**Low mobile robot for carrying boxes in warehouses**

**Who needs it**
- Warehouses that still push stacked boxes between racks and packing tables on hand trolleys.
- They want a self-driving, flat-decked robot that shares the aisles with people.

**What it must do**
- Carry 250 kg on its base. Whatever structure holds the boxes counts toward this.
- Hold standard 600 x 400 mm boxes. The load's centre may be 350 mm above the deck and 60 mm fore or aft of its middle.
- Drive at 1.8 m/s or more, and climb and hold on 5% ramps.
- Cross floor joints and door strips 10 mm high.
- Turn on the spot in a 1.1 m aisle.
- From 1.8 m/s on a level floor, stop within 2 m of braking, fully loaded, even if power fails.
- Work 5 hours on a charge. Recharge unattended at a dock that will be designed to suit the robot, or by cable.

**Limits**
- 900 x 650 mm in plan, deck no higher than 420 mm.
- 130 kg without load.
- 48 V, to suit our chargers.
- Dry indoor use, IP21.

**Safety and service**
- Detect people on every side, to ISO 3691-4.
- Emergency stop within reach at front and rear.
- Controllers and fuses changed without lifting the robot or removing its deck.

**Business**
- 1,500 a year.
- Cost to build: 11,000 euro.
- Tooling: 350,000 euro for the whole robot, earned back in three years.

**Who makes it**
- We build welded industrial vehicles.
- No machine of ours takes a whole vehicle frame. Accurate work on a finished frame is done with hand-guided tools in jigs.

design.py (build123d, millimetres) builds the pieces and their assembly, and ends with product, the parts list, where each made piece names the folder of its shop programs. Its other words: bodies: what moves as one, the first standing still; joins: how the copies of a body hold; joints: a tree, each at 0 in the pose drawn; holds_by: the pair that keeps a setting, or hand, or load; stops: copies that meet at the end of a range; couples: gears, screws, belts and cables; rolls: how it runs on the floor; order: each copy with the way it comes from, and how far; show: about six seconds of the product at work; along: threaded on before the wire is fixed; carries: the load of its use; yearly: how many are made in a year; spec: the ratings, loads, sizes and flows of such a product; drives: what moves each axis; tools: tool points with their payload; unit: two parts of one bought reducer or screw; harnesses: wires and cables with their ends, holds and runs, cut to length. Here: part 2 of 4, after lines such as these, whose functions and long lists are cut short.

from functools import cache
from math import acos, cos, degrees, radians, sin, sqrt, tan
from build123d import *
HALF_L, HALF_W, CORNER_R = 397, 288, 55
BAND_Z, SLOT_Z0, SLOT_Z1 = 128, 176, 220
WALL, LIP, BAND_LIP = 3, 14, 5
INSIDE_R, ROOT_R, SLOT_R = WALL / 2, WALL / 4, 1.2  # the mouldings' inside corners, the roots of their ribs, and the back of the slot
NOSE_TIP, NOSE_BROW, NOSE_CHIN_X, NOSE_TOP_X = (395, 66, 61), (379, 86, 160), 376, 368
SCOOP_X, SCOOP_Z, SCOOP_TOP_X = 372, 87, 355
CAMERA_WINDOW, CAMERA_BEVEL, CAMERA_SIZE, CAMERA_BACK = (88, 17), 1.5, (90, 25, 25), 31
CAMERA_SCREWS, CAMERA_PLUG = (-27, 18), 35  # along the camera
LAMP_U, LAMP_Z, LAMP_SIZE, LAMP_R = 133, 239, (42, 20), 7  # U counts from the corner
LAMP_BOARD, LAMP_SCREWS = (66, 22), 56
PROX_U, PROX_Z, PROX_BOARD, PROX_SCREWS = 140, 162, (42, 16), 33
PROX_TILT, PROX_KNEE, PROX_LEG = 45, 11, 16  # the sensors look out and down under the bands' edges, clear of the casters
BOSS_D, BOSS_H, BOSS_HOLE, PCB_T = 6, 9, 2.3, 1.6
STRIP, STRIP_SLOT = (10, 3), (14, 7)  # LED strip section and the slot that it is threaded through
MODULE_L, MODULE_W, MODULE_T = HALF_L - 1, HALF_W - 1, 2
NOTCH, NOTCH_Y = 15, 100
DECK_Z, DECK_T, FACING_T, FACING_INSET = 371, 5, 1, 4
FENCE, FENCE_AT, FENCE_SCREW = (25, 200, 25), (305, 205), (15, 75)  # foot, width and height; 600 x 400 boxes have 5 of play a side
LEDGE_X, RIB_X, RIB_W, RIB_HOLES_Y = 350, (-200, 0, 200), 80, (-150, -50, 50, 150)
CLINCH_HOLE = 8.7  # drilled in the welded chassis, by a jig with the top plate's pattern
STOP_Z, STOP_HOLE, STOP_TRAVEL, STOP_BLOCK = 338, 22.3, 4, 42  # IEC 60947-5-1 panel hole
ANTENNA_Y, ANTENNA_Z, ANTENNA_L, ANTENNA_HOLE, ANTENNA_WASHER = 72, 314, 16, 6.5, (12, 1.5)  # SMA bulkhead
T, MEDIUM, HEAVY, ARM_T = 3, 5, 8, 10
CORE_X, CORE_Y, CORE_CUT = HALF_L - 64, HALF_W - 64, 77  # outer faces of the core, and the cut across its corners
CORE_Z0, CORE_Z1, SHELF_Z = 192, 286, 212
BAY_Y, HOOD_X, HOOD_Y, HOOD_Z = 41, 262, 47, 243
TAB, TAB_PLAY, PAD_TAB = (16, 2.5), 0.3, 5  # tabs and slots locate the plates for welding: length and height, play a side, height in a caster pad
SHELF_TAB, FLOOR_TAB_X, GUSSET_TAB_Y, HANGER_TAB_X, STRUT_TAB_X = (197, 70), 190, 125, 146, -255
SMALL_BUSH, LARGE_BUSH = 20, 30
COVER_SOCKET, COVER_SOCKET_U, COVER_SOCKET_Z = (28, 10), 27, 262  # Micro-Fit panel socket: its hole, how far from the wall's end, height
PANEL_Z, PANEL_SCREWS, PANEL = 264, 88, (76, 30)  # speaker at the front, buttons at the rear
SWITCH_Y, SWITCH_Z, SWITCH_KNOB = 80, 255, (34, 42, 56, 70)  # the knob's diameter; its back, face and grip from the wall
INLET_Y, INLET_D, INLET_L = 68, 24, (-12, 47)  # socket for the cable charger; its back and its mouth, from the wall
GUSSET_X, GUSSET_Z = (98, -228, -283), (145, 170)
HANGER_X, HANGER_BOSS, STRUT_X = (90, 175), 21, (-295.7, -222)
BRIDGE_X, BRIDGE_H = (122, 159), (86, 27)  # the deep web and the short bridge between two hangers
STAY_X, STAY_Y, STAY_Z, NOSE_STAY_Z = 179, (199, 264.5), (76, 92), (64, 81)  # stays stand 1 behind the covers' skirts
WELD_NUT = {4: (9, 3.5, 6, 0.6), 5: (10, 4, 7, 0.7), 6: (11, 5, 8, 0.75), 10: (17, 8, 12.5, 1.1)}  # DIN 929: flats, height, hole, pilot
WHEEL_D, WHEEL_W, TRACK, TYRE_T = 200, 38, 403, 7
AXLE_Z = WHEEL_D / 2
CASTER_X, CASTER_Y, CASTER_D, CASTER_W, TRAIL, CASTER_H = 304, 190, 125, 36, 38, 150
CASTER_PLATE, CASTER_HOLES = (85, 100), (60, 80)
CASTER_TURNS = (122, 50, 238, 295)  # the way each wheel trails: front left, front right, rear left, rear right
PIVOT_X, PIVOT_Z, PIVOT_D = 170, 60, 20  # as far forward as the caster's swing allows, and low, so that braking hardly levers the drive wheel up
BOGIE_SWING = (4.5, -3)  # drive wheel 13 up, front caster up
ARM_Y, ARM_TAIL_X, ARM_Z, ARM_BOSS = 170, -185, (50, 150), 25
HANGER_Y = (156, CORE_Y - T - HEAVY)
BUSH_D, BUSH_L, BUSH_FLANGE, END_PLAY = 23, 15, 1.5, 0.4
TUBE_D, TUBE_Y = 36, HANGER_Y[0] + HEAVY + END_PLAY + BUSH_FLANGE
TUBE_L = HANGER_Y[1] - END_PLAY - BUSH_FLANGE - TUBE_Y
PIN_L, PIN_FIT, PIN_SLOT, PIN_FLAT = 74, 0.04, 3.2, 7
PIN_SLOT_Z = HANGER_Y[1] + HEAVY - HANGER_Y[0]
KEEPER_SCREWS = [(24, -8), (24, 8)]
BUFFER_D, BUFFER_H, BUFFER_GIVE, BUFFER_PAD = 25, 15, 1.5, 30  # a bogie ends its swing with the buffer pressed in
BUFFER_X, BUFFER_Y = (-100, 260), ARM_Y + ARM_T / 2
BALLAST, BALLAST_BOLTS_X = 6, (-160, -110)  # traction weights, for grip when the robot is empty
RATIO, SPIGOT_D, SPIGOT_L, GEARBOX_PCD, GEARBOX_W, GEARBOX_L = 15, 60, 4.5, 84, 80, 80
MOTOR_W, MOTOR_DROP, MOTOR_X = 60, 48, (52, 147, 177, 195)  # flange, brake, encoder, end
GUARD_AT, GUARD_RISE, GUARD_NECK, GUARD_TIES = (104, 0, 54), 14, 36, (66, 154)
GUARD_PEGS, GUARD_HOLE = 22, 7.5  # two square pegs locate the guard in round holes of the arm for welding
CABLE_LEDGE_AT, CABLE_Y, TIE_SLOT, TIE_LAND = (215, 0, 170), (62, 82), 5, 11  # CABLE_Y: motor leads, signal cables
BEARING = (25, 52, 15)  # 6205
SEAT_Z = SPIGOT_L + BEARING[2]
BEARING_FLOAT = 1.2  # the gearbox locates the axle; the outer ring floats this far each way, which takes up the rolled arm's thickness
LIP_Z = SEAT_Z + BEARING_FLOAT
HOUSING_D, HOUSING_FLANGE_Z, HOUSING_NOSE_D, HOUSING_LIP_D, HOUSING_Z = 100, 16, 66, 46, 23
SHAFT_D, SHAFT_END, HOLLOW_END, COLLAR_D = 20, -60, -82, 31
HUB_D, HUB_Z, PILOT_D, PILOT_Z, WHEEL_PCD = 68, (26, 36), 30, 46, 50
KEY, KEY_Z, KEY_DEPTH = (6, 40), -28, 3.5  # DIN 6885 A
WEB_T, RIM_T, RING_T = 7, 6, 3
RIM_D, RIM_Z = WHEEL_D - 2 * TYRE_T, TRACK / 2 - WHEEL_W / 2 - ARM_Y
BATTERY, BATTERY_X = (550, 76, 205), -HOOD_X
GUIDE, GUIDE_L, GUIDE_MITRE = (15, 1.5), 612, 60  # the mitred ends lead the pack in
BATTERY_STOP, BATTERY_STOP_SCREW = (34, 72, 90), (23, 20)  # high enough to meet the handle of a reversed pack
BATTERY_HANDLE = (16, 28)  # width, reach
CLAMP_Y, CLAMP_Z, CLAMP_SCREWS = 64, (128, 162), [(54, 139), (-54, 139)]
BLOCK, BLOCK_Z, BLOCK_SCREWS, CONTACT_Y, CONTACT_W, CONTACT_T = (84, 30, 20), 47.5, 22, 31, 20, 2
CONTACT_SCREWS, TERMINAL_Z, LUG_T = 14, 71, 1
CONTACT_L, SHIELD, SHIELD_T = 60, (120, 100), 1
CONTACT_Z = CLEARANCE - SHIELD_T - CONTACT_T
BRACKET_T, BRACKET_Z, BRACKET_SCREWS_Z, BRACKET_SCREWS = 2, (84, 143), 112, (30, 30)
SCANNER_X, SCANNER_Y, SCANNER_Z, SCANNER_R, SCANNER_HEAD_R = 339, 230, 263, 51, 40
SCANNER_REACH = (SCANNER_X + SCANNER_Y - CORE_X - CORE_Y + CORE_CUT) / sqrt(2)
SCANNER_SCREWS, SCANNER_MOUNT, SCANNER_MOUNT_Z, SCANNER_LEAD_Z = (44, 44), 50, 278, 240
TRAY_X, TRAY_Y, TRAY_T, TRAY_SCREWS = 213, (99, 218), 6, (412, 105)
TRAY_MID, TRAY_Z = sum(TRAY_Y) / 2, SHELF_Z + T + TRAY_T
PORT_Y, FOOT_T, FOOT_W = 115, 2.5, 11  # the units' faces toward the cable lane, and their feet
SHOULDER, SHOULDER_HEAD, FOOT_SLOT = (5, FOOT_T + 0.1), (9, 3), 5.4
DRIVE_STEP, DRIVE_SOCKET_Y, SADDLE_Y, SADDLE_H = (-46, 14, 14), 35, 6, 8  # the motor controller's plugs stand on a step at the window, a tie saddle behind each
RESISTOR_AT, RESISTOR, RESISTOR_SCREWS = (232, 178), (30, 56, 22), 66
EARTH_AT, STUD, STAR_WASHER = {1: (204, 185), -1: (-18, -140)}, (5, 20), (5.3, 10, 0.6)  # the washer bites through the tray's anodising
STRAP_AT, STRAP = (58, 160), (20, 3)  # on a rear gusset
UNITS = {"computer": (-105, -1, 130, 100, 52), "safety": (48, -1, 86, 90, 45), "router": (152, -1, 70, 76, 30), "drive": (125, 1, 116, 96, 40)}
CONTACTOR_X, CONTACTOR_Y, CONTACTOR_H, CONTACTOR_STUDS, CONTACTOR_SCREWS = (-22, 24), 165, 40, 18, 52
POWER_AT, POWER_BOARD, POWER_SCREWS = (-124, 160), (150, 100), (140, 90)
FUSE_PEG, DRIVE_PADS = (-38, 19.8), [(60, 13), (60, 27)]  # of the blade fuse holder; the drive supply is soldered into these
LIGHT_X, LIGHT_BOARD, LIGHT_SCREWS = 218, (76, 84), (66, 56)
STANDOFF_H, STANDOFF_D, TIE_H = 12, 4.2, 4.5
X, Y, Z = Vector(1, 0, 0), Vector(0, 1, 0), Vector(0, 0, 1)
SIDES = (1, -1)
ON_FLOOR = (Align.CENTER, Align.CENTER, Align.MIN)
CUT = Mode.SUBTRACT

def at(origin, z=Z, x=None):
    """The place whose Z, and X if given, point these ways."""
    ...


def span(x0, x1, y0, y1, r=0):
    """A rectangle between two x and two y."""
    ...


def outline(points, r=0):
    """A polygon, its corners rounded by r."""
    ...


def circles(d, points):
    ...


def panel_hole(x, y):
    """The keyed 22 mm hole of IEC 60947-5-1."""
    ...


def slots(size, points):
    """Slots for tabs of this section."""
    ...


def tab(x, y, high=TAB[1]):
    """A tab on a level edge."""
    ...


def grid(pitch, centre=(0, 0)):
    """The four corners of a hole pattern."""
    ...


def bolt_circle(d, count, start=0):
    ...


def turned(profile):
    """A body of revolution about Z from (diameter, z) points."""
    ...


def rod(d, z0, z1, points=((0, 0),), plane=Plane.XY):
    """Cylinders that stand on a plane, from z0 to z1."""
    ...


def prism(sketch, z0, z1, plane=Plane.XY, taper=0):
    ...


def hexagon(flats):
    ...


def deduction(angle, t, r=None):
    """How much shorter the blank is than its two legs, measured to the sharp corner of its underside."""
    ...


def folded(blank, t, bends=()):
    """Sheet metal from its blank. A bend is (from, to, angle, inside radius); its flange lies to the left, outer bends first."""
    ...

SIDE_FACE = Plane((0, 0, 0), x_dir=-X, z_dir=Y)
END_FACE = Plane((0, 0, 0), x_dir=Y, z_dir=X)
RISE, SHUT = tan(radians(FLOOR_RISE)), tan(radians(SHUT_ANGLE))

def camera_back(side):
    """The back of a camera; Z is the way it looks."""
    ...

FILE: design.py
def blank_hanger_bridge(high):
    """Ties a pair of hangers together above the bogie arm."""
    width = HANGER_Y[1] - HANGER_Y[0] - HEAVY
    return span(0, width, -high, 0) + tab(width / 2, 0), ARM_T


def make_hanger_web():
    return folded(*blank_hanger_bridge(BRIDGE_H[0]))


def make_hanger_bridge():
    return folded(*blank_hanger_bridge(BRIDGE_H[1]))


def tie_slots(x, rows=CABLE_Y):
    """Two slots for each cable, with a bridge for its tie between them."""
    with BuildSketch() as sketch:
        with Locations(*[(x, y + s * TIE_SLOT) for y in rows for s in SIDES]):
            RectangleRounded(TIE_SLOT + 1, TIE_SLOT, 1)
    return sketch.sketch


TIE_PLATE_Y = (CABLE_Y[0] - 2.5 * TIE_SLOT, CABLE_Y[1] + 2.5 * TIE_SLOT)


def blank_cable_ledge():
    with BuildSketch() as blank:
        add(span(-TIE_LAND, TIE_LAND, BAY_Y + T, TIE_PLATE_Y[1]))
        fillet(blank.vertices().group_by(Axis.Y)[-1], 4)
        add(tab(0, BAY_Y + T, -TAB[1]))
        add(tie_slots(0), mode=CUT)
    return blank.sketch, MEDIUM


def make_cable_ledge():
    return folded(*blank_cable_ledge())


def blank_strut():
    z = CASTER_H + HEAVY
    plate = outline([(-CASTER_X - 32, z), (-CASTER_X + 40, z), (STRUT_X[1], GUSSET_Z[1] - 4), (STRUT_X[1], SHELF_Z), (STRUT_X[0], SHELF_Z), (STRUT_X[0], CORE_Z0 - 6), (-CASTER_X - 32, z + 8)])
    return plate + tab(STRUT_TAB_X, SHELF_Z) + tab(-CASTER_X, z, -PAD_TAB), ARM_T


def make_strut():
    return folded(*blank_strut())


def blank_skirt_stay():
    """Takes a knock on the side cover into the chassis."""
    (root, tip), wall = STAY_Y, CORE_Y - T
    return outline([(root, SHELF_Z), (wall, SHELF_Z), (wall, SLOT_Z0 - 10), (tip, STAY_Z[1]), (tip, STAY_Z[0]), (tip - 10, STAY_Z[0]), (root, SLOT_Z0 - 16)]) + tab(wall - TAB[0] / 2, SHELF_Z), HEAVY


def make_skirt_stay():
    return folded(*blank_skirt_stay())


def blank_nose_stay():
    """Takes a knock on the nose before it reaches the cameras."""
    low, high = NOSE_STAY_Z
    return outline([(CORE_X, low), (NOSE_TIP[0] - 9, low), (NOSE_TIP[0] - 9, low + 2), (SCOOP_X - 0.5, high), (CORE_X, high)]) + span(CORE_X - TAB[1], CORE_X, low + 4, high - 4), MEDIUM


def make_nose_stay():
    return folded(*blank_nose_stay())


def blank_caster_pad():
    with BuildSketch() as blank:
        RectangleRounded(*CASTER_PLATE, 8)
        add(circles(8, grid(CASTER_HOLES)), mode=CUT)
        add(slots((TAB[0], ARM_T), [(0, ARM_Y + ARM_T / 2 - CASTER_Y)]), mode=CUT)
    return blank.sketch, HEAVY


def make_caster_pad():
    return folded(*blank_caster_pad())


# ================================================================ bogie and drive wheel
GEARBOX_HOLES, WHEEL_HOLES = bolt_circle(GEARBOX_PCD, 4, 45), bolt_circle(WHEEL_PCD, 6)
BALLAST_HOLES = [(x, 0) for x in BALLAST_BOLTS_X]
# The buffer pads lean, so that each meets its buffer flat at the end of the swing
PAD_SEATS = [Pos(PIVOT_X, 0, PIVOT_Z) * Rot(0, -swing, 0) * Pos(x - PIVOT_X, 0, SHELF_Z - BUFFER_H + BUFFER_GIVE - HEAVY - PIVOT_Z) for x, swing in zip(BUFFER_X, BOGIE_SWING)]
GUARD, CABLE_LEDGE = Pos(GUARD_AT) * Rot(0, -GUARD_RISE, 0), Pos(CABLE_LEDGE_AT)  # their middle planes


def seat_line(seat, half, z):
    """The front and rear end of a line z above a leaning seat."""
    return [(p.X, p.Z) for p in ((seat * Pos(s * half, 0, z)).position for s in SIDES)]


def blank_bogie_arm(bore=SPIGOT_D):
    """About the drive axle."""
    low, high, pad, nose, chin = *ARM_Z, CASTER_H + HEAVY, PIVOT_X + ARM_BOSS, PIVOT_Z - ARM_BOSS
    dip, neck = (SHELF_Z - h - 10 for h in BRIDGE_H)  # under the web and the bridge
    corners = [(ARM_TAIL_X, low + 15), (-55, low - 5), (PIVOT_X - 30, chin), (nose - 12, chin), (nose, chin + 12), (nose, 80), (nose + 17, 112),
               (CASTER_X - CASTER_PLATE[0] / 2 - 8, pad - 8), (CASTER_X - CASTER_PLATE[0] / 2 - 4, pad), (CASTER_X + 25, pad), (CASTER_X + 25, pad + 5),
               *seat_line(PAD_SEATS[1], BUFFER_PAD / 2 + 8, 1.5), (PIVOT_X + 10, neck), (BRIDGE_X[0] + 16, dip), (BRIDGE_X[0] - 16, dip), (45, high + 10),
               *seat_line(PAD_SEATS[0], BUFFER_PAD / 2 + 8, 1.5), (ARM_TAIL_X, high - 15)]
    with BuildSketch() as blank:
        with Locations((0, -AXLE_Z)):
            add(outline(corners, 2))
            add(tab(CASTER_X, pad, -PAD_TAB))
            for seat in PAD_SEATS:
                add(outline(seat_line(seat, BUFFER_PAD / 2 + TAB_PLAY, 0) + seat_line(seat, -BUFFER_PAD / 2 - TAB_PLAY, HEAVY)), mode=CUT)
            add(circles(GUARD_HOLE, seat_line(GUARD, GUARD_PEGS / 2, 0)), mode=CUT)
        Circle(bore / 2, mode=CUT)
        add(circles(TUBE_D + 0.2, [(PIVOT_X, PIVOT_Z - AXLE_Z)]), mode=CUT)
        add(circles(6.6, GEARBOX_HOLES), mode=CUT)
        add(circles(8, BALLAST_HOLES), mode=CUT)
    return blank.sketch, ARM_T


def make_bogie_arm():
    return folded(*blank_bogie_arm())


def blank_cable_guard():
    """Reaches in from the arm under the motor, shields the plugs from below, and carries the cables' ties."""
    (inner, outer), half, tip = TIE_PLATE_Y, GUARD_NECK / 2, GUARD_TIES[1] + TIE_LAND
    with BuildSketch() as blank:
        add(outline([(-half, ARM_Y), (-half, inner), (tip, inner), (tip, outer), (half, outer), (half, ARM_Y)]))
        fillet(blank.vertices().filter_by(lambda v: v.Y < ARM_Y - 1), 6)
        add([span((s * GUARD_PEGS - MEDIUM) / 2, (s * GUARD_PEGS + MEDIUM) / 2, ARM_Y, ARM_Y + PAD_TAB) for s in SIDES])
        add([tie_slots(GUARD_TIES[0], CABLE_Y[:1]), tie_slots(GUARD_TIES[1])], mode=CUT)
    return blank.sketch, MEDIUM


def make_cable_guard():
    return folded(*blank_cable_guard())


def blank_buffer_pad():
    return span(-BUFFER_PAD / 2, BUFFER_PAD / 2, -BUFFER_PAD / 2, BUFFER_PAD / 2, 4), HEAVY


def make_buffer_pad():
    return folded(*blank_buffer_pad())


TUBE = [(BUSH_D, 0.5), (BUSH_D + 1, 0), (TUBE_D - 1, 0), (TUBE_D, 0.5), (TUBE_D, TUBE_L - 0.5), (TUBE_D - 1, TUBE_L), (BUSH_D + 1, TUBE_L), (BUSH_D, TUBE_L - 0.5)]


def make_pivot_tube():
    return turned(TUBE)


def make_pivot_pin():
    d = PIVOT_D - PIN_FIT
    with BuildPart() as pin:
        Cylinder(d / 2, PIN_L, align=ON_FLOOR)
        chamfer(pin.edges().filter_by(GeomType.CIRCLE), 1)
        add(prism(span(PIN_FLAT, d, -d, d), PIN_SLOT_Z, PIN_SLOT_Z + PIN_SLOT), mode=CUT)
    return pin.part


def blank_keeper():
    with BuildSketch() as blank:
        add(span(PIN_FLAT + 0.2, KEEPER_SCREWS[0][0] + 8, -16, 16, 2))
        add(circles(5.5, KEEPER_SCREWS), mode=CUT)
    return blank.sketch, T


def make_keeper():
    return folded(*blank_keeper())


def blank_ballast():
    with BuildSketch() as blank:
        add(span(ARM_TAIL_X, -35, ARM_Z[0] - AXLE_Z, ARM_Z[1] - AXLE_Z, 4))
        Circle(HOUSING_D / 2 + 4, mode=CUT)  # round the gearbox
        add(circles(9, BALLAST_HOLES), mode=CUT)
    return blank.sketch, ARM_T


def make_ballast():
    return folded(*blank_ballast())


def make_bearing_housing():
    with BuildPart() as housing:
        add(turned([(BEARING[1] + 1, SPIGOT_L), (SPIGOT_D - 1.04, SPIGOT_L), (SPIGOT_D - 0.04, SPIGOT_L + 0.5), (SPIGOT_D - 0.04, ARM_T), (HOUSING_D, ARM_T), (HOUSING_D, HOUSING_FLANGE_Z),
                    (HOUSING_NOSE_D, HOUSING_FLANGE_Z), (HOUSING_NOSE_D, HOUSING_Z - 1), (HOUSING_NOSE_D - 2, HOUSING_Z), (HOUSING_LIP_D, HOUSING_Z), (HOUSING_LIP_D, LIP_Z),
                    (BEARING[1], LIP_Z), (BEARING[1], SPIGOT_L + 0.5)]))
        with Locations(*GEARBOX_HOLES):
            Hole(3.3)
    return housing.part


# The axle from its inner end to the back of its flange: 20 g6 in the hollow shaft, 25 k5 in the bearing
AXLE = [(SHAFT_D - 2.02, SHAFT_END), (SHAFT_D - 0.02, SHAFT_END + 1), (SHAFT_D - 0.02, SPIGOT_L + 1), (BEARING[0] - 1, SPIGOT_L + 1), (BEARING[0] + 0.01, SPIGOT_L + 2),
        (BEARING[0] + 0.01, SEAT_Z), (COLLAR_D, SEAT_Z), (COLLAR_D, HUB_Z[0]), (HUB_D, HUB_Z[0])]
KEY_SEAT = Plane((SHAFT_D / 2 - KEY_DEPTH, 0, KEY_Z), x_dir=Z, z_dir=X)
AXLE_THREAD = 22


def make_axle():
    with BuildPart() as axle:
        add(turned([(0, SHAFT_END), *AXLE, (HUB_D, HUB_Z[1]), (PILOT_D - 0.05, HUB_Z[1]), (PILOT_D - 0.05, PILOT_Z - 1), (PILOT_D - 2.05, PILOT_Z), (0, PILOT_Z)]))
        with BuildSketch(KEY_SEAT):
            SlotOverall(KEY[1], KEY[0])
        extrude(amount=KEY[0], mode=CUT)
        add(rod(8, SHAFT_END, SHAFT_END + AXLE_THREAD), mode=CUT)
        add(rod(6.8, SHAFT_END, SHAFT_END + AXLE_THREAD + 4), mode=CUT)
        add(rod(6, *HUB_Z, WHEEL_HOLES), mode=CUT)
    return axle.part


def make_rim():
    well, web = RIM_D - 2 * RIM_T, (HUB_Z[1], HUB_Z[1] + WEB_T)
    with BuildPart() as rim:
        add(turned([(well, RIM_Z), (RIM_D, RIM_Z), (RIM_D, RIM_Z + WHEEL_W), (well, RIM_Z + WHEEL_W), (well - 4, web[1]), (PILOT_D, web[1]), (PILOT_D, web[0] + 1), (PILOT_D + 2, web[0]), (well - 4, web[0])]))
        with Locations(*WHEEL_HOLES):
            Hole(3.3)
    return rim.part


def make_tyre():
    with BuildPart() as tyre:
        add(turned([(RIM_D, RIM_Z), (WHEEL_D - 1, RIM_Z), (WHEEL_D, RIM_Z + WHEEL_W / 2), (WHEEL_D - 1, RIM_Z + WHEEL_W), (RIM_D, RIM_Z + WHEEL_W)]))
        fillet(tyre.edges().filter_by(GeomType.CIRCLE).group_by(SortBy.RADIUS)[1], 3)
    return tyre.part


def blank_wheel_ring():
    with BuildSketch() as blank:
        Circle(HUB_D / 2)
        Circle(PILOT_D / 2 + 0.25, mode=CUT)
        add(circles(6.6, WHEEL_HOLES), mode=CUT)
    return blank.sketch, RING_T


def make_wheel_ring():
    return folded(*blank_wheel_ring())


# The gearmotor is one bought unit. Z is the axle, X the motor's axis
MOTOR = Plane((0, 0, -MOTOR_DROP), x_dir=Y, z_dir=X)
MOTOR_SOCKET = at((MOTOR_X[1] - 20, 0, -MOTOR_DROP - MOTOR_W / 2 - 6), -Z, X)
ENCODER_SOCKET, SPEED_SOCKET = (at((MOTOR_X[3], s * 5.5, CABLE_Y[1] - ARM_Y), X, Z) for s in SIDES)  # its two independent channels


def make_gearbox():
    with BuildPart() as case:
        add(prism(span(-GEARBOX_W / 2, GEARBOX_W / 2, -GEARBOX_W / 2, GEARBOX_W / 2, 16), -GEARBOX_L, 0))
        add(rod(SPIGOT_D - 0.04, 0, SPIGOT_L - BEARING_FLOAT))
        add(prism(span(-MOTOR_W / 2, MOTOR_W / 2, -MOTOR_W / 2, MOTOR_W / 2, 8), GEARBOX_W / 2 - 5, MOTOR_X[0], MOTOR))
        add(turned([(0, -GEARBOX_L), (32.1, -GEARBOX_L), (32.1, -62), (70, -62), (70, -20), (32.1, -20), (32.1, 0), (HOUSING_LIP_D, 0), (HOUSING_LIP_D, SPIGOT_L), (0, SPIGOT_L)]), mode=CUT)
        add(rod(14.1, 0, MOTOR_X[0], plane=MOTOR), mode=CUT)
        add(rod(6, -14, 0, GEARBOX_HOLES), mode=CUT)
    return case.part


def make_gearbox_output():
    crown = 7 - MOTOR_DROP
    with BuildPart() as shaft:
        add(turned([(SHAFT_D, SHAFT_END - 2), (9, SHAFT_END - 2), (9, SHAFT_END - 8), (SHAFT_D, SHAFT_END - 8), (SHAFT_D, HOLLOW_END), (32, HOLLOW_END), (32, crown), (66, crown + 1), (66, crown + 10), (32, crown + 10),
                    (32, SPIGOT_L), (SHAFT_D + 1, SPIGOT_L), (SHAFT_D, SPIGOT_L - 0.5)]))
        add(prism(span(0, SHAFT_D / 2 + 2.8, -KEY[0] / 2, KEY[0] / 2), SHAFT_END, SPIGOT_L), mode=CUT)
    return shaft.part


def make_motor_stator():
    with BuildPart() as stator:
        add(prism(span(-MOTOR_W / 2, MOTOR_W / 2, -MOTOR_W / 2, MOTOR_W / 2, 8), *MOTOR_X[:2], MOTOR))
        add(prism(span(-12, 12, -9, 9, 2), -8, 0, Plane(MOTOR_SOCKET)))
        add(prism(span(-9.3, 9.3, -6.6, 6.6), -11, 0, Plane(MOTOR_SOCKET)), mode=CUT)  # Mega-Fit 2x3
        add(prism(span(-8, 8, -0.5, 0.5), -11, -2, Plane(MOTOR_SOCKET)))
        add(rod(32, MOTOR_X[0] + 12, MOTOR_X[1] - 12, plane=MOTOR), mode=CUT)
        add(rod(14.1, *MOTOR_X[:2], plane=MOTOR), mode=CUT)
    return stator.part


def make_motor_rotor():
    # Pinion, magnet drum, brake disc and code disc on one shaft
    flange, brake, encoder, _ = MOTOR_X
    with BuildPart() as rotor:
        for d, x0, x1 in ((12, 20, 36), (14, 36, brake + 8), (31, flange + 15, brake - 15), (44, brake + 4, brake + 8), (8, brake, encoder + 9), (32, encoder + 7, encoder + 9)):
            add(rod(d, x0, x1, plane=MOTOR))
    return rotor.part


def make_motor_brake():
    with BuildPart() as brake:
        add(rod(MOTOR_W - 2, *MOTOR_X[1:3], plane=MOTOR))
        add(rod(46, MOTOR_X[1] + 3.7, MOTOR_X[1] + 8.3, plane=MOTOR), mode=CUT)
        add(rod(16, *MOTOR_X[1:3], plane=MOTOR), mode=CUT)
    return brake.part


def make_motor_encoder():
    with BuildPart() as encoder:
        add(rod(44, *MOTOR_X[2:], plane=MOTOR))
        for socket, half in ((ENCODER_SOCKET, 8), (SPEED_SOCKET, 6.5)):  # Micro-Fit 2x5 and 2x4
            add(prism(span(-10, 22, -5, 5, 1), -14, 0, Plane(socket)))
            add(prism(span(-half, half, -3.5, 3.5), -6, 0, Plane(socket)), mode=CUT)
        add(rod(36, MOTOR_X[2], MOTOR_X[3] - 5, plane=MOTOR), mode=CUT)
    return encoder.part


def make_bearing_inner():
    return turned([(BEARING[0], 1), (BEARING[0] + 2, 0), (33.6, 0), (33.6, BEARING[2]), (BEARING[0] + 2, BEARING[2]), (BEARING[0], BEARING[2] - 1)])


def make_bearing_outer():
    return turned([(33.7, 0), (BEARING[1] - 2, 0), (BEARING[1], 1), (BEARING[1], BEARING[2] - 1), (BEARING[1] - 2, BEARING[2]), (33.7, BEARING[2])])


def make_key():
    with BuildPart() as key:
        with BuildSketch():
            SlotOverall(KEY[1] - 0.2, KEY[0])
        extrude(amount=KEY[0])
    return key.part


def make_pivot_bush():
    return turned([(PIVOT_D, BUSH_FLANGE), (30, BUSH_FLANGE), (30, 0), (BUSH_D + 0.06, 0), (BUSH_D + 0.06, 0.6 - BUSH_L), (BUSH_D - 0.6, -BUSH_L), (PIVOT_D, -BUSH_L)])


def make_buffer():
    return turned([(0, -8), (6, -8), (6, 0), (BUFFER_D, 0), (BUFFER_D, BUFFER_H), (0, BUFFER_H)])


# ================================================================ casters, bought. They stand on z = 0 and trail toward +X
CASTER_AXLE = Plane((TRAIL, 0, CASTER_D / 2), x_dir=X, z_dir=Y)
RACE_Z, FORK_Y = CASTER_H - 12, CASTER_W / 2 + 3


def make_caster_plate():
    with BuildPart() as plate:
        with BuildSketch(Plane.XY.offset(CASTER_H)):
            RectangleRounded(*CASTER_PLATE, 8)
            add(circles(9, grid(CASTER_HOLES)), mode=CUT)
        extrude(amount=-3)
        add(turned([(0, CASTER_H - 3), (66, CASTER_H - 3), (60, RACE_Z), (16, RACE_Z), (16, RACE_Z - 4.1), (36, RACE_Z - 4.1), (36, RACE_Z - 8), (0, RACE_Z - 8)]))
    return plate.part


def make_caster_fork():
    with BuildPart() as fork:
        add(rod(72, RACE_Z - 4, RACE_Z))
        cheek = outline([(-26, RACE_Z - 1), (26, RACE_Z - 1), (TRAIL + 14, CASTER_D / 2), (TRAIL + 6, CASTER_D / 2 - 13), (TRAIL - 10, CASTER_D / 2 - 11), (-26, RACE_Z - 22)], 2)
        for s in SIDES:
            add(prism(cheek, s * FORK_Y, s * (FORK_Y + 3), Plane.XZ))
            add(prism(hexagon(16), s * (FORK_Y + 3), s * (FORK_Y + 8), CASTER_AXLE))
        add(rod(12, -FORK_Y, FORK_Y, plane=CASTER_AXLE))
        add(rod(16.1, RACE_Z - 4, RACE_Z), mode=CUT)
    return fork.part


def make_caster_wheel():
    half = [(12.1, FORK_Y - 0.2), (30, FORK_Y - 0.2), (36, 15), (CASTER_D - 32, 14), (CASTER_D - 28, CASTER_W / 2 - 1), (CASTER_D - 24, CASTER_W / 2 - 1), (CASTER_D - 24, 6), (CASTER_D - 18, 6)]
    return turned(half + [(d, -z) for d, z in reversed(half)])


def make_caster_tread():
    with BuildPart() as tread:
        Cylinder(CASTER_D / 2, CASTER_W)
        fillet(tread.edges().filter_by(GeomType.CIRCLE), 6)
        Hole(CASTER_D / 2 - 12)
        add(rod(CASTER_D - 18, -6, 6), mode=CUT)
    return tread.part


# ================================================================ battery bay, brackets and trays
def make_battery_guide():
    leg, t = GUIDE
    slope = tan(radians(GUIDE_MITRE))
    with BuildPart() as guide:
        add(prism(outline([(0, 0), (leg, 0), (leg, t), (t, t), (t, leg), (0, leg)]), -GUIDE_L / 2, GUIDE_L / 2, Plane.YZ))
        for s in SIDES:
            split(bisect_by=Plane((s * GUIDE_L / 2, 0, 0), z_dir=(s, slope, slope)), keep=Keep.BOTTOM)
    return guide.part


def blank_angle(foot, width, high, t, holes=(), upright_holes=(), slotted=()):
    """An angle bracket: its foot runs along +X from the heel, its upright rises at x = 0. Holes are for M5."""
    short = deduction(90, t)
    with BuildSketch() as blank:
        add(span(short - high, foot, -width / 2, width / 2, 3))
        for point in (*holes, *((short - z, y) for y, z in upright_holes)):
            add(circles(5.5, [point]), mode=CUT)
        for point in slotted:
            with Locations(point):
                SlotOverall(9.5, 5.5, mode=CUT)
    return blank.sketch, t, [((short / 2, -width / 2), (short / 2, width / 2), 90, t)]


def blank_battery_stop():
    # Slotted, so that it is set against the pack
    return blank_angle(*BATTERY_STOP, T, slotted=[(BATTERY_STOP_SCREW[0], s * BATTERY_STOP_SCREW[1]) for s in SIDES])


def make_battery_stop():
    return folded(*blank_battery_stop())


def blank_battery_clamp():
    """Bars the mouth of the bay. Its tongue bears on the pack, and holds the handle in a fork."""
    (low, high), half, (width, reach) = CLAMP_Z, BATTERY_STOP[1] / 2, BATTERY_HANDLE
    line, tip = high - deduction(-90, T) / 2, high + CORE_X + BATTERY_X - deduction(-90, T)
    with BuildSketch() as blank:
        add(span(-CLAMP_Y, CLAMP_Y, low, high - 12, 3))
        add(span(-half, half, low, tip, 3))
        add(outline([(s * (width / 2 + play), v) for s in SIDES for play, v in ((3, tip), (0.5, tip - 10), (0.5, tip - reach - 3))[::s]]), mode=CUT)
        add(circles(6.5, CLAMP_SCREWS), mode=CUT)
    return blank.sketch, T, [((-half, line), (half, line), -90, T)]


def make_battery_clamp():
    return folded(*blank_battery_clamp())


def blank_proximity_bracket():
    """Hangs on two bosses of a cover; its legs lean inward and carry the board."""
    short, half = deduction(PROX_TILT, BRACKET_T), PROX_BOARD[0] / 2 + 1
    line, row = short / 2 - PROX_KNEE, short - PROX_KNEE - PROX_LEG
    with BuildSketch() as blank:
        add(span(-half, half, row - 6, 6, 2))
        add(span(half - PROX_SCREWS - 2, PROX_SCREWS + 2 - half, row - 10, line + 6, 2), mode=CUT)
        add(circles(3.2, PROX_HOLES), mode=CUT)
        add(circles(3, [(x, row) for x, _ in PROX_HOLES]), mode=CUT)
    return blank.sketch, BRACKET_T, [((half, line), (-half, line), PROX_TILT, BRACKET_T)]


def make_proximity_bracket():
    return folded(*blank_proximity_bracket())


def blank_scanner_bracket():
    return blank_angle(SCANNER_REACH + 31, 70, CORE_Z1 - SCANNER_Z, T, grid(SCANNER_SCREWS, (SCANNER_REACH, 0)), [(s * SCANNER_MOUNT / 2, SCANNER_MOUNT_Z - SCANNER_Z) for s in SIDES])


def make_scanner_bracket():
    return folded(*blank_scanner_bracket())


def blank_charge_contact():
    return blank_angle(CONTACT_L, CONTACT_W, TERMINAL_Z + 8 - CONTACT_Z, CONTACT_T,
                       upright_holes=[(0, z - CONTACT_Z) for z in (BLOCK_Z - CONTACT_SCREWS / 2, BLOCK_Z + CONTACT_SCREWS / 2, TERMINAL_Z)])


def make_charge_contact():
    return folded(*blank_charge_contact())


def blank_charge_shield():
    """Insulates the chassis from the contacts' feet, and from a dock's shoes that run past them."""
    return span(-SHIELD[0], 0, -SHIELD[1] / 2, SHIELD[1] / 2, 4), SHIELD_T


def make_charge_shield():
    return folded(*blank_charge_shield())


def make_charge_block():
    with BuildPart() as block:
        Box(*BLOCK, align=ON_FLOOR)
        with GridLocations(BLOCK_SCREWS, 0, 2, 1):
            Hole(2.75)
        with GridLocations(2 * CONTACT_Y, CONTACT_SCREWS, 2, 2):
            Hole(2.5)
    return block.part

def blank_camera_bracket():
    """A plate on the front wall, with a wing bent forward behind each camera."""
    t, back = BRACKET_T, camera_back(1).offset(-BRACKET_T)
    n, angle = back.z_dir, degrees(acos(back.z_dir.X))
    low, high = (Vector(CORE_X, (n.dot(back.origin) - n.X * CORE_X - n.Z * z) / n.Y, z) for z in BRACKET_Z)
    along, short = (high - low).normalized(), deduction(angle, t)

    def flat(up, out):
        point = low + along * up + along.cross(X) * out
        return point.Y, point.Z

    length = (high - low).length
    screws = [back.from_local_coords((u, 0)) - low for u in CAMERA_SCREWS]
    holes = [flat(p.dot(along), p.cross(along).length - short) for p in screws]
    half = [flat(0, -4), flat(0, 52), flat(length, 36), flat(length, -4)]
    line = [flat(length, -short / 2), flat(0, -short / 2)]
    with BuildSketch() as blank:
        add(outline(half + [(-y, z) for y, z in reversed(half)], 3))
        add(circles(3.4, [(s * y, z) for s in SIDES for y, z in holes]), mode=CUT)
        add(circles(5.5, CAMERA_MOUNTS), mode=CUT)
    return blank.sketch, t, [(*[(s * y, z) for y, z in line][::s], angle, t) for s in SIDES]


def make_camera_bracket():
    return folded(*blank_camera_bracket())


def unit_origin(name):
    x, side, _, depth, _ = UNITS[name]
    return Vector(x, side * (PORT_Y + depth / 2), TRAY_Z)


def unit_screws(name, centre=(0, 0)):
    return grid((UNITS[name][2] + FOOT_W, UNITS[name][3] - 24), centre)


UNIT_HOLES = [p for name in UNITS for p in unit_screws(name, tuple(unit_origin(name)))] + [(x, CONTACTOR_Y + s * CONTACTOR_SCREWS / 2) for x in CONTACTOR_X for s in SIDES]
UNIT_SCREWS, SHOULDER_SCREWS = ([p for p in UNIT_HOLES if s * (abs(p[1]) - TRAY_MID) > 0] for s in SIDES)


def blank_tray(side):
    with BuildSketch() as blank:
        add(span(-TRAY_X, TRAY_X, side * TRAY_Y[0], side * TRAY_Y[1], 4))
        add(circles(4.5, grid(TRAY_SCREWS, (0, side * TRAY_MID))), mode=CUT)
        add(circles(16, [(BUFFER_X[0], side * BUFFER_Y)]), mode=CUT)
        add(circles(4, [p for p in UNIT_HOLES if side * p[1] > 0]), mode=CUT)
        add(circles(STUD[0] + 1, [EARTH_AT[side]]), mode=CUT)
        if side > 0:
            add(circles(STANDOFF_D, grid(POWER_SCREWS, POWER_AT)), mode=CUT)
    return blank.sketch, TRAY_T


def make_power_tray():
    return folded(*blank_tray(1))


def make_control_tray():
    return folded(*blank_tray(-1))


LINK_PITCH = CONTACTOR_X[1] - CONTACTOR_X[0] - CONTACTOR_STUDS


def blank_bus_link():
    with BuildSketch() as blank:
        SlotOverall(LINK_PITCH + 14, 14)
        add(circles(5.5, [(s * LINK_PITCH / 2, 0) for s in SIDES]), mode=CUT)
    return blank.sketch, CONTACT_T


def make_bus_link():
    return folded(*blank_bus_link())


# ================================================================ circuit boards
def board(size, holes):
    with BuildPart() as bare:
        with BuildSketch():
            RectangleRounded(*size, 2)
            add(circles(3.2, holes), mode=CUT)
        extrude(amount=PCB_T)
    return bare.part


LAMP_HOLES, PROX_HOLES = ([(s * pitch / 2, 0) for s in SIDES] for pitch in (LAMP_SCREWS, PROX_SCREWS))


def make_power_board():
    with BuildPart() as bare:
        add(board(POWER_BOARD, grid(POWER_SCREWS)))
        with Locations(FUSE_PEG):
            Hole(1.2)
        with Locations(*DRIVE_PADS):
            Hole(2.2)
    return bare.part


def make_light_board():
    return board(LIGHT_BOARD, grid(LIGHT_SCREWS))


def make_lamp_board():
    return board(LAMP_BOARD, LAMP_HOLES)


def make_proximity_board():
    return board(PROX_BOARD, PROX_HOLES)


# ================================================================ bought electrics
# Sockets of the units on the trays: plug, place on the unit's face, way out
SOCKET_SIZES = {"RJ45": (14, 10), "USB-A": (16, 8), "SMA": (8, 8), "XT90": (23, 12), "Micro-Fit 2x2": (9, 9), "Micro-Fit 2x3": (12, 9), "Micro-Fit 2x4": (15, 9), "Mega-Fit 2x3": (20, 15),
                "pluggable 3.81 5": (22, 10), "pluggable 3.81 9": (37, 10), "Micro-Fit 2x5": (18, 9), "Micro-Fit 2x7": (24, 9), "Mega-Fit 2x1": (15, 9), "spade 6.3": (11, 6), "JST XH 4": (13, 7)}
SOCKET_H = 2


def lane_face(name, x, z):
    side, depth = UNITS[name][1], UNITS[name][3]
    return Vector(x, -side * depth / 2, z), -side * Y


def outer_face(name, x, z):
    point, out = lane_face(name, x, z)
    return Vector(x, -point.Y, z), -out


def end_face(name, way, y, z):
    return Vector(way * UNITS[name][2] / 2, y, z), way * X


def top_face(name, x, y):
    return Vector(x, y, UNITS[name][4]), Z


def step_face(x):
    return Vector(x, DRIVE_SOCKET_Y, DRIVE_STEP[2]), Z


def socket_place(name, socket):
    _, point, out = SOCKETS[name][socket]
    return at(point, out, Y if out.X or name == "drive" else X)


SOCKETS = {
    "computer": {"right camera": ("USB-A", *lane_face("computer", 50, 34)), "left camera": ("USB-A", *lane_face("computer", 28, 34)), "router": ("RJ45", *lane_face("computer", 40, 14)),
                 "scanner": ("RJ45", *end_face("computer", -1, 15, 19)), "supply": ("Micro-Fit 2x2", *lane_face("computer", -50, 32))},
    "safety": {"front scanner": ("pluggable 3.81 9", *lane_face("safety", 24, 35)), "outputs": ("Micro-Fit 2x7", *lane_face("safety", -8, 35)), "supply": ("Micro-Fit 2x4", *lane_face("safety", -31, 35)),
               "rear scanner": ("pluggable 3.81 9", *lane_face("safety", -24, 17)), "left speed": ("Micro-Fit 2x4", *lane_face("safety", 12, 17)),
               "right speed": ("Micro-Fit 2x4", *lane_face("safety", 30, 17)), "earth": ("spade 6.3", *end_face("safety", -1, -30, 30)),
               "front stop": ("pluggable 3.81 5", *top_face("safety", 28, 3)), "rear stop": ("pluggable 3.81 5", *top_face("safety", 28, 17)), "buttons": ("Micro-Fit 2x2", *top_face("safety", -32, 34))},
    "router": {"scanner": ("RJ45", *lane_face("router", 2, 22)), "computer": ("RJ45", *lane_face("router", 24, 18)), "supply": ("Micro-Fit 2x2", *top_face("router", -26, 28)),
               "antenna": ("SMA", *top_face("router", -20, 3)), "service": ("RJ45", *outer_face("router", 10, 16))},
    "drive": {"bus": ("Micro-Fit 2x3", *step_face(-36)), "safety": ("Micro-Fit 2x4", *step_face(-20)), "right motor": ("Mega-Fit 2x3", *step_face(-2)), "left motor": ("Mega-Fit 2x3", *step_face(18)),
              "right encoder": ("Micro-Fit 2x5", *step_face(36)), "left encoder": ("Micro-Fit 2x5", *step_face(52)), "supply": ("XT90", *end_face("drive", -1, 36, 32)),
              "resistor": ("Mega-Fit 2x1", *end_face("drive", 1, 4, 32)), "earth": ("spade 6.3", *end_face("drive", 1, -14, 26))},
}
AERIAL, AERIAL_STUD = at(*outer_face("router", -24, 22)), 7


def foot_holes(screws, side):
    """Holes at the outer screws, and slots that open toward the cable lane at the inner ones."""
    with BuildSketch() as holes:
        for x, y in screws:
            add(circles(4.5, [(x, y)]) if side * y > 0 else span(x - FOOT_SLOT / 2, x + FOOT_SLOT / 2, y + side * 4, y - side * 12, 2))
    return prism(holes.sketch, 0, FOOT_T)


def unit(name, fins=0):
    _, side, length, depth, high = UNITS[name]
    with BuildPart() as case:
        Box(length, depth, high, align=ON_FLOOR)
        Box(length + 2 * FOOT_W, depth - 10, FOOT_T, align=ON_FLOOR)
        add(foot_holes(unit_screws(name), side), mode=CUT)
        if fins:
            with Locations((10, 0, high)), GridLocations(9, 0, fins, 1):
                Box(5, depth - 16, 14, mode=CUT)
        if name == "drive":
            add(prism(span(DRIVE_STEP[0], length, DRIVE_STEP[1], depth), DRIVE_STEP[2], high), mode=CUT)
        for socket, (plug, *_) in SOCKETS[name].items():
            with Locations(socket_place(name, socket)):
                Box(*SOCKET_SIZES[plug], SOCKET_H, align=ON_FLOOR)
                Box(*(v - 2 for v in SOCKET_SIZES[plug]), 12, mode=CUT)
                if plug == "XT90":
                    add(rod(4.5, -6, 0, [(s * 5.5, 0) for s in SIDES]))
                if socket == "earth":
                    add(prism(span(-3.15, 3.15, -0.4, 0.4), -6, SOCKET_H))
    return case.part


def make_computer():
    return unit("computer", 11)


def make_safety_controller():
    return unit("safety")


def make_router():
    with BuildPart() as router:
        add(unit("router"))
        add(rod(6.35, 0, AERIAL_STUD, plane=Plane(AERIAL)))  # SMA
    return router.part


def make_aerial():
    # Reaches through the side wall's window, to behind the plastic cover
    return turned([(6.35, 0), (10, 0), (10, 20), (8, 54), (6, 56), (0, 56), (0, AERIAL_STUD + 1), (6.35, AERIAL_STUD + 1)])


SADDLES = {socket: Pos(point.X, SADDLE_Y, UNITS["drive"][4] + SADDLE_H) * Rot(0, 0, 90) for socket, (_, point, out) in SOCKETS["drive"].items() if out.Z}


def make_motor_controller():
    with BuildPart() as controller:
        add(unit("drive", 9))
        with Locations(*SADDLES.values()):
            add(prism(span(-4.5, 4.5, -SADDLE_H - 7, 0) - span(-2.2, 2.2, -3.2, -1.2), -3, 3, Plane.XZ))
    return controller.part


def make_brake_resistor():
    width, length, high = RESISTOR
    with BuildPart() as resistor:
        Box(width, length, high, align=ON_FLOOR)
        Box(width, RESISTOR_SCREWS + 10, FOOT_T, align=ON_FLOOR)
        with Locations(*[(s * width / 2, 0, z) for s in SIDES for z in (7, 12, 17)]):
            Box(8, length, 2.5, mode=CUT)
        add(rod(4.5, 0, FOOT_T, [(0, s * RESISTOR_SCREWS / 2) for s in SIDES]), mode=CUT)
    return resistor.part


def make_drag_strap():
    # Hangs from its eye to the floor
    return prism(span(-STRAP[0] / 2, STRAP[0] / 2, -STRAP_AT[1], 10, 3) - circles(5.5, [(0, 0)]), 0, STRAP[1])


COIL_SOCKET = (9, -20, 26)


def make_contactor():
    with BuildPart() as contactor:
        add(prism(span(-20, 20, -20, 20, 3), 0, CONTACTOR_H))
        add(prism(span(-8, 8, -CONTACTOR_SCREWS / 2 - 6, CONTACTOR_SCREWS / 2 + 6, 5), 0, FOOT_T))
        add(rod(5, CONTACTOR_H, CONTACTOR_H + 10, [(s * CONTACTOR_STUDS / 2, 0) for s in SIDES]))
        add(foot_holes([(0, s * CONTACTOR_SCREWS / 2) for s in SIDES], 1), mode=CUT)
        with Locations(at(COIL_SOCKET, -Y, X)):
            Box(*SOCKET_SIZES["JST XH 4"], 10, mode=CUT)
    return contactor.part


BATTERY_SOCKET_Z, BATTERY_BUS_Z = 165, 192


def make_battery():
    # From the foot of its rear face
    width, reach = BATTERY_HANDLE
    with BuildPart() as battery:
        add(prism(span(-BATTERY[1] / 2, BATTERY[1] / 2, 0, BATTERY[2], 4), 0, BATTERY[0], Plane.YZ))
        add(prism(span(-reach, 10, 52, 148, 8) - span(8 - reach, 10, 60, 140, 3), -width / 2, width / 2, Plane.XZ))  # pull handle
        for s in SIDES:
            add(prism(span(s, s * 18, BATTERY_SOCKET_Z - 8.5, BATTERY_SOCKET_Z + 8.5), 0, 15, Plane.YZ), mode=CUT)  # SB50
            add(prism(span(s * 5, s * 13, BATTERY_SOCKET_Z - 1, BATTERY_SOCKET_Z + 1), 5, 15, Plane.YZ))
        add(prism(span(-4, 4, BATTERY_BUS_Z - 4, BATTERY_BUS_Z + 4), 0, 6, Plane.YZ), mode=CUT)
    return battery.part


SWITCH_DEPTH, SWITCH_STUDS = 32, 26


def panel_lug(z0, z1):
    """The lug that lies in a panel hole's keyway."""
    return prism(span(-1.5, 1.5, 10, 12.7), z0, z1)


def make_disconnect():
    with BuildPart() as switch:
        add(turned([(0, -SWITCH_DEPTH), (48, -SWITCH_DEPTH), (48, -T), (22, -T), (22, 10), (10.1, 10), (10.1, 2), (14.1, 2), (14.1, -1.2), (0, -1.2)]))
        add(panel_lug(-T, -0.3))
        add(rod(5, -SWITCH_DEPTH - 10, -SWITCH_DEPTH, [(s * SWITCH_STUDS / 2, 0) for s in SIDES]))
    return switch.part


def make_disconnect_lever():
    # Its knob stands in a window of the rear cover
    d, back, face, grip = SWITCH_KNOB
    with BuildPart() as lever:
        add(turned([(0, -1.1), (14, -1.1), (14, 1.9), (10, 1.9), (10, 10.1), (20, 10.1), (20, back), (d, back), (d, face), (0, face)]))
        add(prism(span(-4, 4, 1 - d / 2, d / 2 - 1, 3), face, grip))
    return lever.part


def make_charge_socket():
    # Its mouth stands in a window of the rear cover
    back, mouth = INLET_L
    with BuildPart() as socket:
        add(turned([(0, back), (22, back), (22, 0), (28, 0), (28, 3), (INLET_D, 3), (INLET_D, mouth), (INLET_D - 4, mouth), (INLET_D - 4, mouth - 4), (0, mouth - 4)]))
        add(panel_lug(0.3 - T, 0))
        add(rod(3, mouth - 16, mouth, [(-4.5, 0), (4.5, 0), (0, -5)]), mode=CUT)  # two contacts and a coding pin
    return socket.part


def make_scanner():
    # Hangs from its base at z = 0 and looks along +X
    with BuildPart() as scanner:
        with BuildSketch():
            Circle(SCANNER_R)
            add(outline([(-12, -SCANNER_R + 2), (-12, SCANNER_R - 2), (-SCANNER_R, 38), (-SCANNER_R, -38)]))
        extrude(amount=-36)
        add(turned([(0, -36), (2 * SCANNER_HEAD_R, -36), (2 * SCANNER_HEAD_R - 12, -44), (2 * SCANNER_HEAD_R, -74), (2 * SCANNER_HEAD_R - 4, -79), (0, -79)]))
        add(prism(span(SCANNER_R - 2, SCANNER_R, -15, 15), -28, -8), mode=CUT)  # display
        add(rod(5, -9, 0, grid(SCANNER_SCREWS)), mode=CUT)
    return scanner.part


def make_camera():
    with BuildPart() as camera:
        with BuildSketch():
            SlotOverall(*CAMERA_SIZE[:2])
        extrude(amount=CAMERA_SIZE[2])
        chamfer(camera.edges().group_by(Axis.Z)[-1], 3)
        add(rod(3, 0, 5, [(u, 0) for u in CAMERA_SCREWS]), mode=CUT)
        add(prism(span(CAMERA_PLUG - 4.2, CAMERA_PLUG + 4.2, -1.3, 1.3, 1.2), 0, 6.5), mode=CUT)  # USB-C
        add(rod(9, CAMERA_SIZE[2] - 1.5, CAMERA_SIZE[2], [(u, 0) for u in CAMERA_EYES]), mode=CUT)
    return camera.part


CAMERA_EYES = (-33, -18, 11, 32)  # colour camera, imager, projector, imager


def make_camera_eye():
    return turned([(0, 0), (9, 0), (9, 1), (5, 1.8), (0, 2)])


def stop_spigot():
    """The square on which the contact block sits."""
    return prism(span(-7, 7, -7, 7), -20, -14)


def make_stop_body():
    with BuildPart() as body:
        add(turned([(0, -14), (22, -14), (22, 1), (28, 1), (28, 14), (10.1, 14), (10.1, 0), (14.1, 0), (14.1, -2 - STOP_TRAVEL), (0, -2 - STOP_TRAVEL)]))
        add(stop_spigot())
        add(panel_lug(0.3 - MODULE_T, 1))
    return body.part


def make_stop_button():
    with BuildPart() as button:
        add(turned([(0, -2), (14, -2), (14, 0), (10, 0), (10, 19), (28.4, 19), (28.4, 1.5 + STOP_TRAVEL), (31, 1.5 + STOP_TRAVEL), (33, 24), (22, 25), (20, 24.5), (0, 24.5)]))
        fillet(button.edges().filter_by(GeomType.CIRCLE).sort_by(SortBy.RADIUS)[-1], 2)
        add(turned([(34, 17.5), (31.6, 18.5), (34, 19.5)]), mode=CUT)  # the groove behind its rim
        with BuildSketch(Plane.XY.offset(24.5)), PolarLocations(0, 3):  # three ridges show the way it twists
            SlotArc(Edge.make_circle(7, start_angle=0, end_angle=80), 1.6)
        extrude(amount=0.5)
    return button.part


def make_stop_contacts():
    with BuildPart() as block:
        add(prism(span(-15, 15, -20, 20, 2), -STOP_BLOCK, -14))
        add(stop_spigot(), mode=CUT)
    return block.part


def make_stop_backing():
    with BuildPart() as backing:
        add(turned([(0, 0), (56, 0), (56, 0.4), (53, 1), (0, 1)]))
        add(prism(panel_hole(0, 0), 0, 1), mode=CUT)
    return backing.part


def make_antenna_socket():
    with BuildPart() as socket:
        add(prism(hexagon(9), -MODULE_T - 7, -MODULE_T))
        add(rod(6.35, -MODULE_T, ANTENNA_L))
        add(rod(4.2, ANTENNA_L - 3, ANTENNA_L), mode=CUT)
    return socket.part


COVER_SOCKET_L = (-13, 4)  # its back and its mouth, from the wall's outer face


def make_cover_socket():
    (w, h), (back, mouth) = (v / 2 - 0.1 for v in COVER_SOCKET), COVER_SOCKET_L
    with BuildPart() as socket:
        add(prism(span(-w, w, -h, h), back, mouth))
        add(prism(span(-w - 2, w + 2, -h - 1, h + 1), 0, 1.5))
        for s in SIDES:  # ears that snap out behind the wall
            add(prism(outline([(s * w, -T), (s * (w + 0.6), -T), (s * w, -T - 3)]), -2, 2, Plane.XZ))
            add(prism(span(s * (w - 1.8), s * (w - 1), -h, h), back + 1, -0.5), mode=CUT)
        add(prism(span(-11, 11, -3.5, 3.5), mouth - 6, mouth), mode=CUT)  # Micro-Fit 2x7
    return socket.part


def panel_unit(depth):
    with BuildPart() as case:
        add(prism(span(-PANEL[0] / 2, PANEL[0] / 2, -PANEL[1] / 2, PANEL[1] / 2, 4), 0, depth))
        add(prism(span(-PANEL_SCREWS / 2 - 6, PANEL_SCREWS / 2 + 6, -8, 8, 4), 0, FOOT_T))
        add(rod(4.5, 0, FOOT_T, [(s * PANEL_SCREWS / 2, 0) for s in SIDES]), mode=CUT)
        add(rod(SMALL_BUSH + 4, 0, FOOT_T), mode=CUT)  # the leads leave here
    return case.part


def make_speaker():
    with BuildPart() as speaker:
        add(panel_unit(28))
        with BuildSketch(Plane.XY.offset(28)), GridLocations(7, 0, 9, 1):
            SlotOverall(20, 3, rotation=90)
        extrude(amount=-2, mode=CUT)
    return speaker.part


def make_button_panel():
    # Power, which stays in while the robot is on; reset; brake release, whose second pole starts the converters on a flat pack's reserve
    with BuildPart() as panel:
        add(panel_unit(47))
        add(rod(17, 47, 50, [(u, 0) for u in (-24, 0, 24)]))
    return panel.part


def strip_socket(length):
    return at((-5 - length / 2, 1.8 + STRIP[0] / 2, 2.6), -X, Y)


def make_led_strip(length):
    with BuildPart() as strip:
        add(prism(span(-5 - length / 2, length / 2 - 5, 1.8, 1.8 + STRIP[0]), 0, STRIP[1]))
        add(prism(span(-4, 4, -2, 2.2), -4.5, 0, Plane(strip_socket(length))))
        add(prism(span(-2.8, 2.8, -1.6, 1.6), -3.5, 0, Plane(strip_socket(length))), mode=CUT)  # PicoBlade 3
    return strip.part


# ================================================================ standard parts
def make_cable_bush(d, wall=T):
    # A rubber grommet; its lip snaps out behind the wall
    return turned([(d - 4, -wall - 1.6), (d - 1, -wall - 1.6), (d + 1.6, -wall), (d, -wall), (d, 0), (d + 4, 0), (d + 4, 1.5), (d - 2, 1.5), (d - 4, 0.5)])


def make_tie_mount():
    with BuildPart() as mount:
        add(prism(span(-9.5, 9.5, -9.5, 9.5, 2), 0, 1.5))
        add(prism(span(-4.5, 4.5, -3, 3), 0, TIE_H))
        add(prism(span(-2.2, 2.2, -3, 3), 1.5, TIE_H - 1.2), mode=CUT)
    return mount.part


def screw(profile, key, top):
    with BuildPart() as part:
        add(turned(profile))
        add(prism(hexagon(key), top - 0.6 * key, top), mode=CUT)
    return part.part


def make_cap_screw(d, length):
    head, key = {4: (7, 3), 5: (8.5, 4), 6: (10, 5), 8: (13, 6), 10: (16, 8)}[d]
    return screw([(0, -length), (d, -length), (d, 0), (head, 0), (head, d), (0, d)], key, d)


def make_button_screw(d, length):
    head, key = {3: (5.7, 2), 4: (7.6, 2.5), 5: (9.5, 3), 6: (10.5, 4), 8: (14, 5)}[d]
    return screw([(0, -length), (d, -length), (d, 0), (head, 0), (head, 0.08 * d), (0.9 * head, 0.22 * d), (0.5 * head, 0.55 * d), (0, 0.55 * d)], key, 0.55 * d)


def make_countersunk_screw(d, length):
    return screw([(0, -length), (d, -length), (d, -0.62 * d), (2.24 * d, 0), (0, 0)], {4: 2.5, 6: 4}[d], 0)


def make_shoulder_screw():
    (d, high), (head, head_h) = SHOULDER, SHOULDER_HEAD
    return screw([(0, -5.5), (4, -5.5), (4, 0), (d, 0), (d, high), (head, high), (head, high + head_h), (0, high + head_h)], 2.5, high + head_h)


def make_tapping_screw():
    return screw([(0, -9.5), (0.6, -9.5), (2.9, -7.2), (2.9, 0), (5.5, 0), (5.5, 1.4), (3.6, 2.4), (0, 2.4)], 2, 2.4)


def make_nut(d, flats, high):
    with BuildPart() as nut:
        add(prism(hexagon(flats), 0, high))
        Hole(d / 2)
    return nut.part


def make_washer(hole, d, t):
    return turned([(hole, 0), (d, 0), (d, t), (hole, t)])


def make_lock_nut():
    with BuildPart() as nut:
        add(make_nut(5, 8, 4.7))
        add(turned([(5, 4.7), (7.5, 4.7), (6.4, 6.2), (5, 6.2)]))
    return nut.part


def make_weld_nut(d):
    flats, high, hole, pilot = WELD_NUT[d]
    with BuildPart() as nut:
        add(make_nut(d, flats, high))
        add(turned([(d, 0), (hole - 0.2, 0), (hole - 0.2, -pilot), (d, -pilot)]))
    return nut.part


def make_clinch_nut():
    return turned([(6, -0.9), (CLINCH_HOLE, -0.9), (CLINCH_HOLE, 0), (11, 0), (11, 4), (6, 4)])


def make_earth_stud():
    d, length = STUD
    return turned([(0, 0), (d, 0), (d, length - 0.6), (d - 1.2, length), (0, length)])


def make_standoff():
    return turned([(3, 0), (STANDOFF_D, 0), (STANDOFF_D, STANDOFF_H), (3, STANDOFF_H)])


# ================================================================ places
ENDS = [Rot(0, 0, 0), Rot(0, 0, 180)]  # left and right, or front and rear
CORNERS = [end * turn for end in ENDS for turn in (Pos(), Pos(HALF_L - HALF_W, HALF_L - HALF_W) * Rot(0, 0, -90))]
FLIP = Rot(0, 180, 0)
AXLES = [at((0, s * ARM_Y, AXLE_Z), s * Y, X) for s in SIDES]
PIVOTS = [at((PIVOT_X, 0, PIVOT_Z), s * Y, -X) for s in SIDES]
SWIVELS = [Pos(p) for p in grid((2 * CASTER_X, 2 * CASTER_Y))]
FORKS = [swivel * Rot(0, 0, turn) for swivel, turn in zip(SWIVELS, CASTER_TURNS)]
SCANNERS = [end * Pos(SCANNER_X, SCANNER_Y, SCANNER_Z) * Rot(0, 0, 45) for end in ENDS]
CAMERAS = [camera_back(s).location for s in SIDES]
FRONT, REAR = (end * END_FACE.offset(CORE_X).location for end in ENDS)
LEFT, RIGHT = (end * SIDE_FACE.offset(CORE_Y).location for end in ENDS)
STOPS = [end * at((MODULE_L - NOTCH, 0, STOP_Z), X, Y) for end in ENDS]
FENCES = [end * Rot(0, 0, turn) * Pos(x, 0, DECK_Z + DECK_T) for end in ENDS for turn, x in zip((0, 90), FENCE_AT)]
ANTENNA = at((MODULE_L - NOTCH, ANTENNA_Y, ANTENNA_Z), X, Y)
SWITCH, INLET = REAR * Pos(-SWITCH_Y, SWITCH_Z), REAR * Pos(INLET_Y, PANEL_Z)
EARTHS = [Pos(*EARTH_AT[s], TRAY_Z) for s in SIDES]
STRAP_SEAT = at((GUSSET_X[1] + MEDIUM / 2, *STRAP_AT), X, Y)
# The tips of the bosses in the left, right, front and rear cover
BOSS_FACES = [(end * face.offset(skin - WALL - BOSS_H).location, half) for face, half, skin in ((SIDE_FACE, HALF_L, HALF_W), (END_FACE, HALF_W, HALF_L)) for end in ENDS]
LAMPS = [face * Pos(s * (half - LAMP_U), LAMP_Z) for face, half in BOSS_FACES for s in SIDES]
PROX_BRACKETS = [face * Pos(s * (half - PROX_U), PROX_Z) * FLIP for face, half in BOSS_FACES for s in SIDES]
PROXES = [p * Pos(Y=-PROX_KNEE) * Rot(-PROX_TILT, 0, 0) * Pos(Y=-PROX_LEG) * FLIP for p in PROX_BRACKETS]
# The wall behind each cover, and half its length
COVER_WALLS = {"Side cover-1": (LEFT, CORE_X - CORE_CUT), "Side cover-2": (RIGHT, CORE_X - CORE_CUT), "Front cover-1": (FRONT, CORE_Y - CORE_CUT), "Rear cover-1": (REAR, CORE_Y - CORE_CUT)}
COVER_SOCKETS = [wall * Pos(half - COVER_SOCKET_U, COVER_SOCKET_Z) for wall, half in COVER_WALLS.values()]
SLOT_DEPTH = HALF_W - CORE_Y - WALL - SLOT_R
SIDE_LIGHTS = [end * at((0, HALF_W - SLOT_DEPTH, SLOT_Z0 + SLOT_DEPTH * RISE), (0, RISE, 1), X) for end in ENDS]
END_LIGHTS = [end * at((HALF_L - SLOT_DEPTH, 0, SLOT_Z0 + SLOT_DEPTH * RISE), (RISE, 0, 1), -Y) for end in ENDS]
STANDOFFS = [Pos(*p, HOOD_Z) for s in SIDES for p in grid(LIGHT_SCREWS, (s * LIGHT_X, 0))] + [Pos(*p, SHELF_Z + T) for p in grid(POWER_SCREWS, POWER_AT)]
STUDS = [Pos(x + s * CONTACTOR_STUDS / 2, CONTACTOR_Y, TRAY_Z + CONTACTOR_H) for x in CONTACTOR_X for s in (-1, 1)]
SWITCH_POLES = [SWITCH * Pos(s * SWITCH_STUDS / 2, 0, -SWITCH_DEPTH) * FLIP for s in SIDES]
RIB_BUSHES = [at((x + s * RIB_W / 2, RIB_HOLES_Y[0], STOP_Z), s * X) for x in RIB_X for s in SIDES]


def plate_at(x, y, z, side, t):
    """An upright plate along the robot, its inner face y from the middle."""
    return at((x, y + t if side > 0 else -y, z), -Y, X)


def handed(middle, t):
    """A flat plate about this middle plane: as it is cut on the left, turned over on the right."""
    return [middle * Rot(turn, 0, 0) * Pos(Z=-t / 2) for turn in (0, 180)]


def on_shelf(point):
    return [Pos(point[0], s * point[1], SHELF_Z + T) for s in SIDES]


def copies(piece, places):
    return [place * piece for place in places]


def each(places, points, z=0):
    """The points of a hole pattern, z above each of these places."""
    return [place * Pos(*p, z) for place in places for p in points]
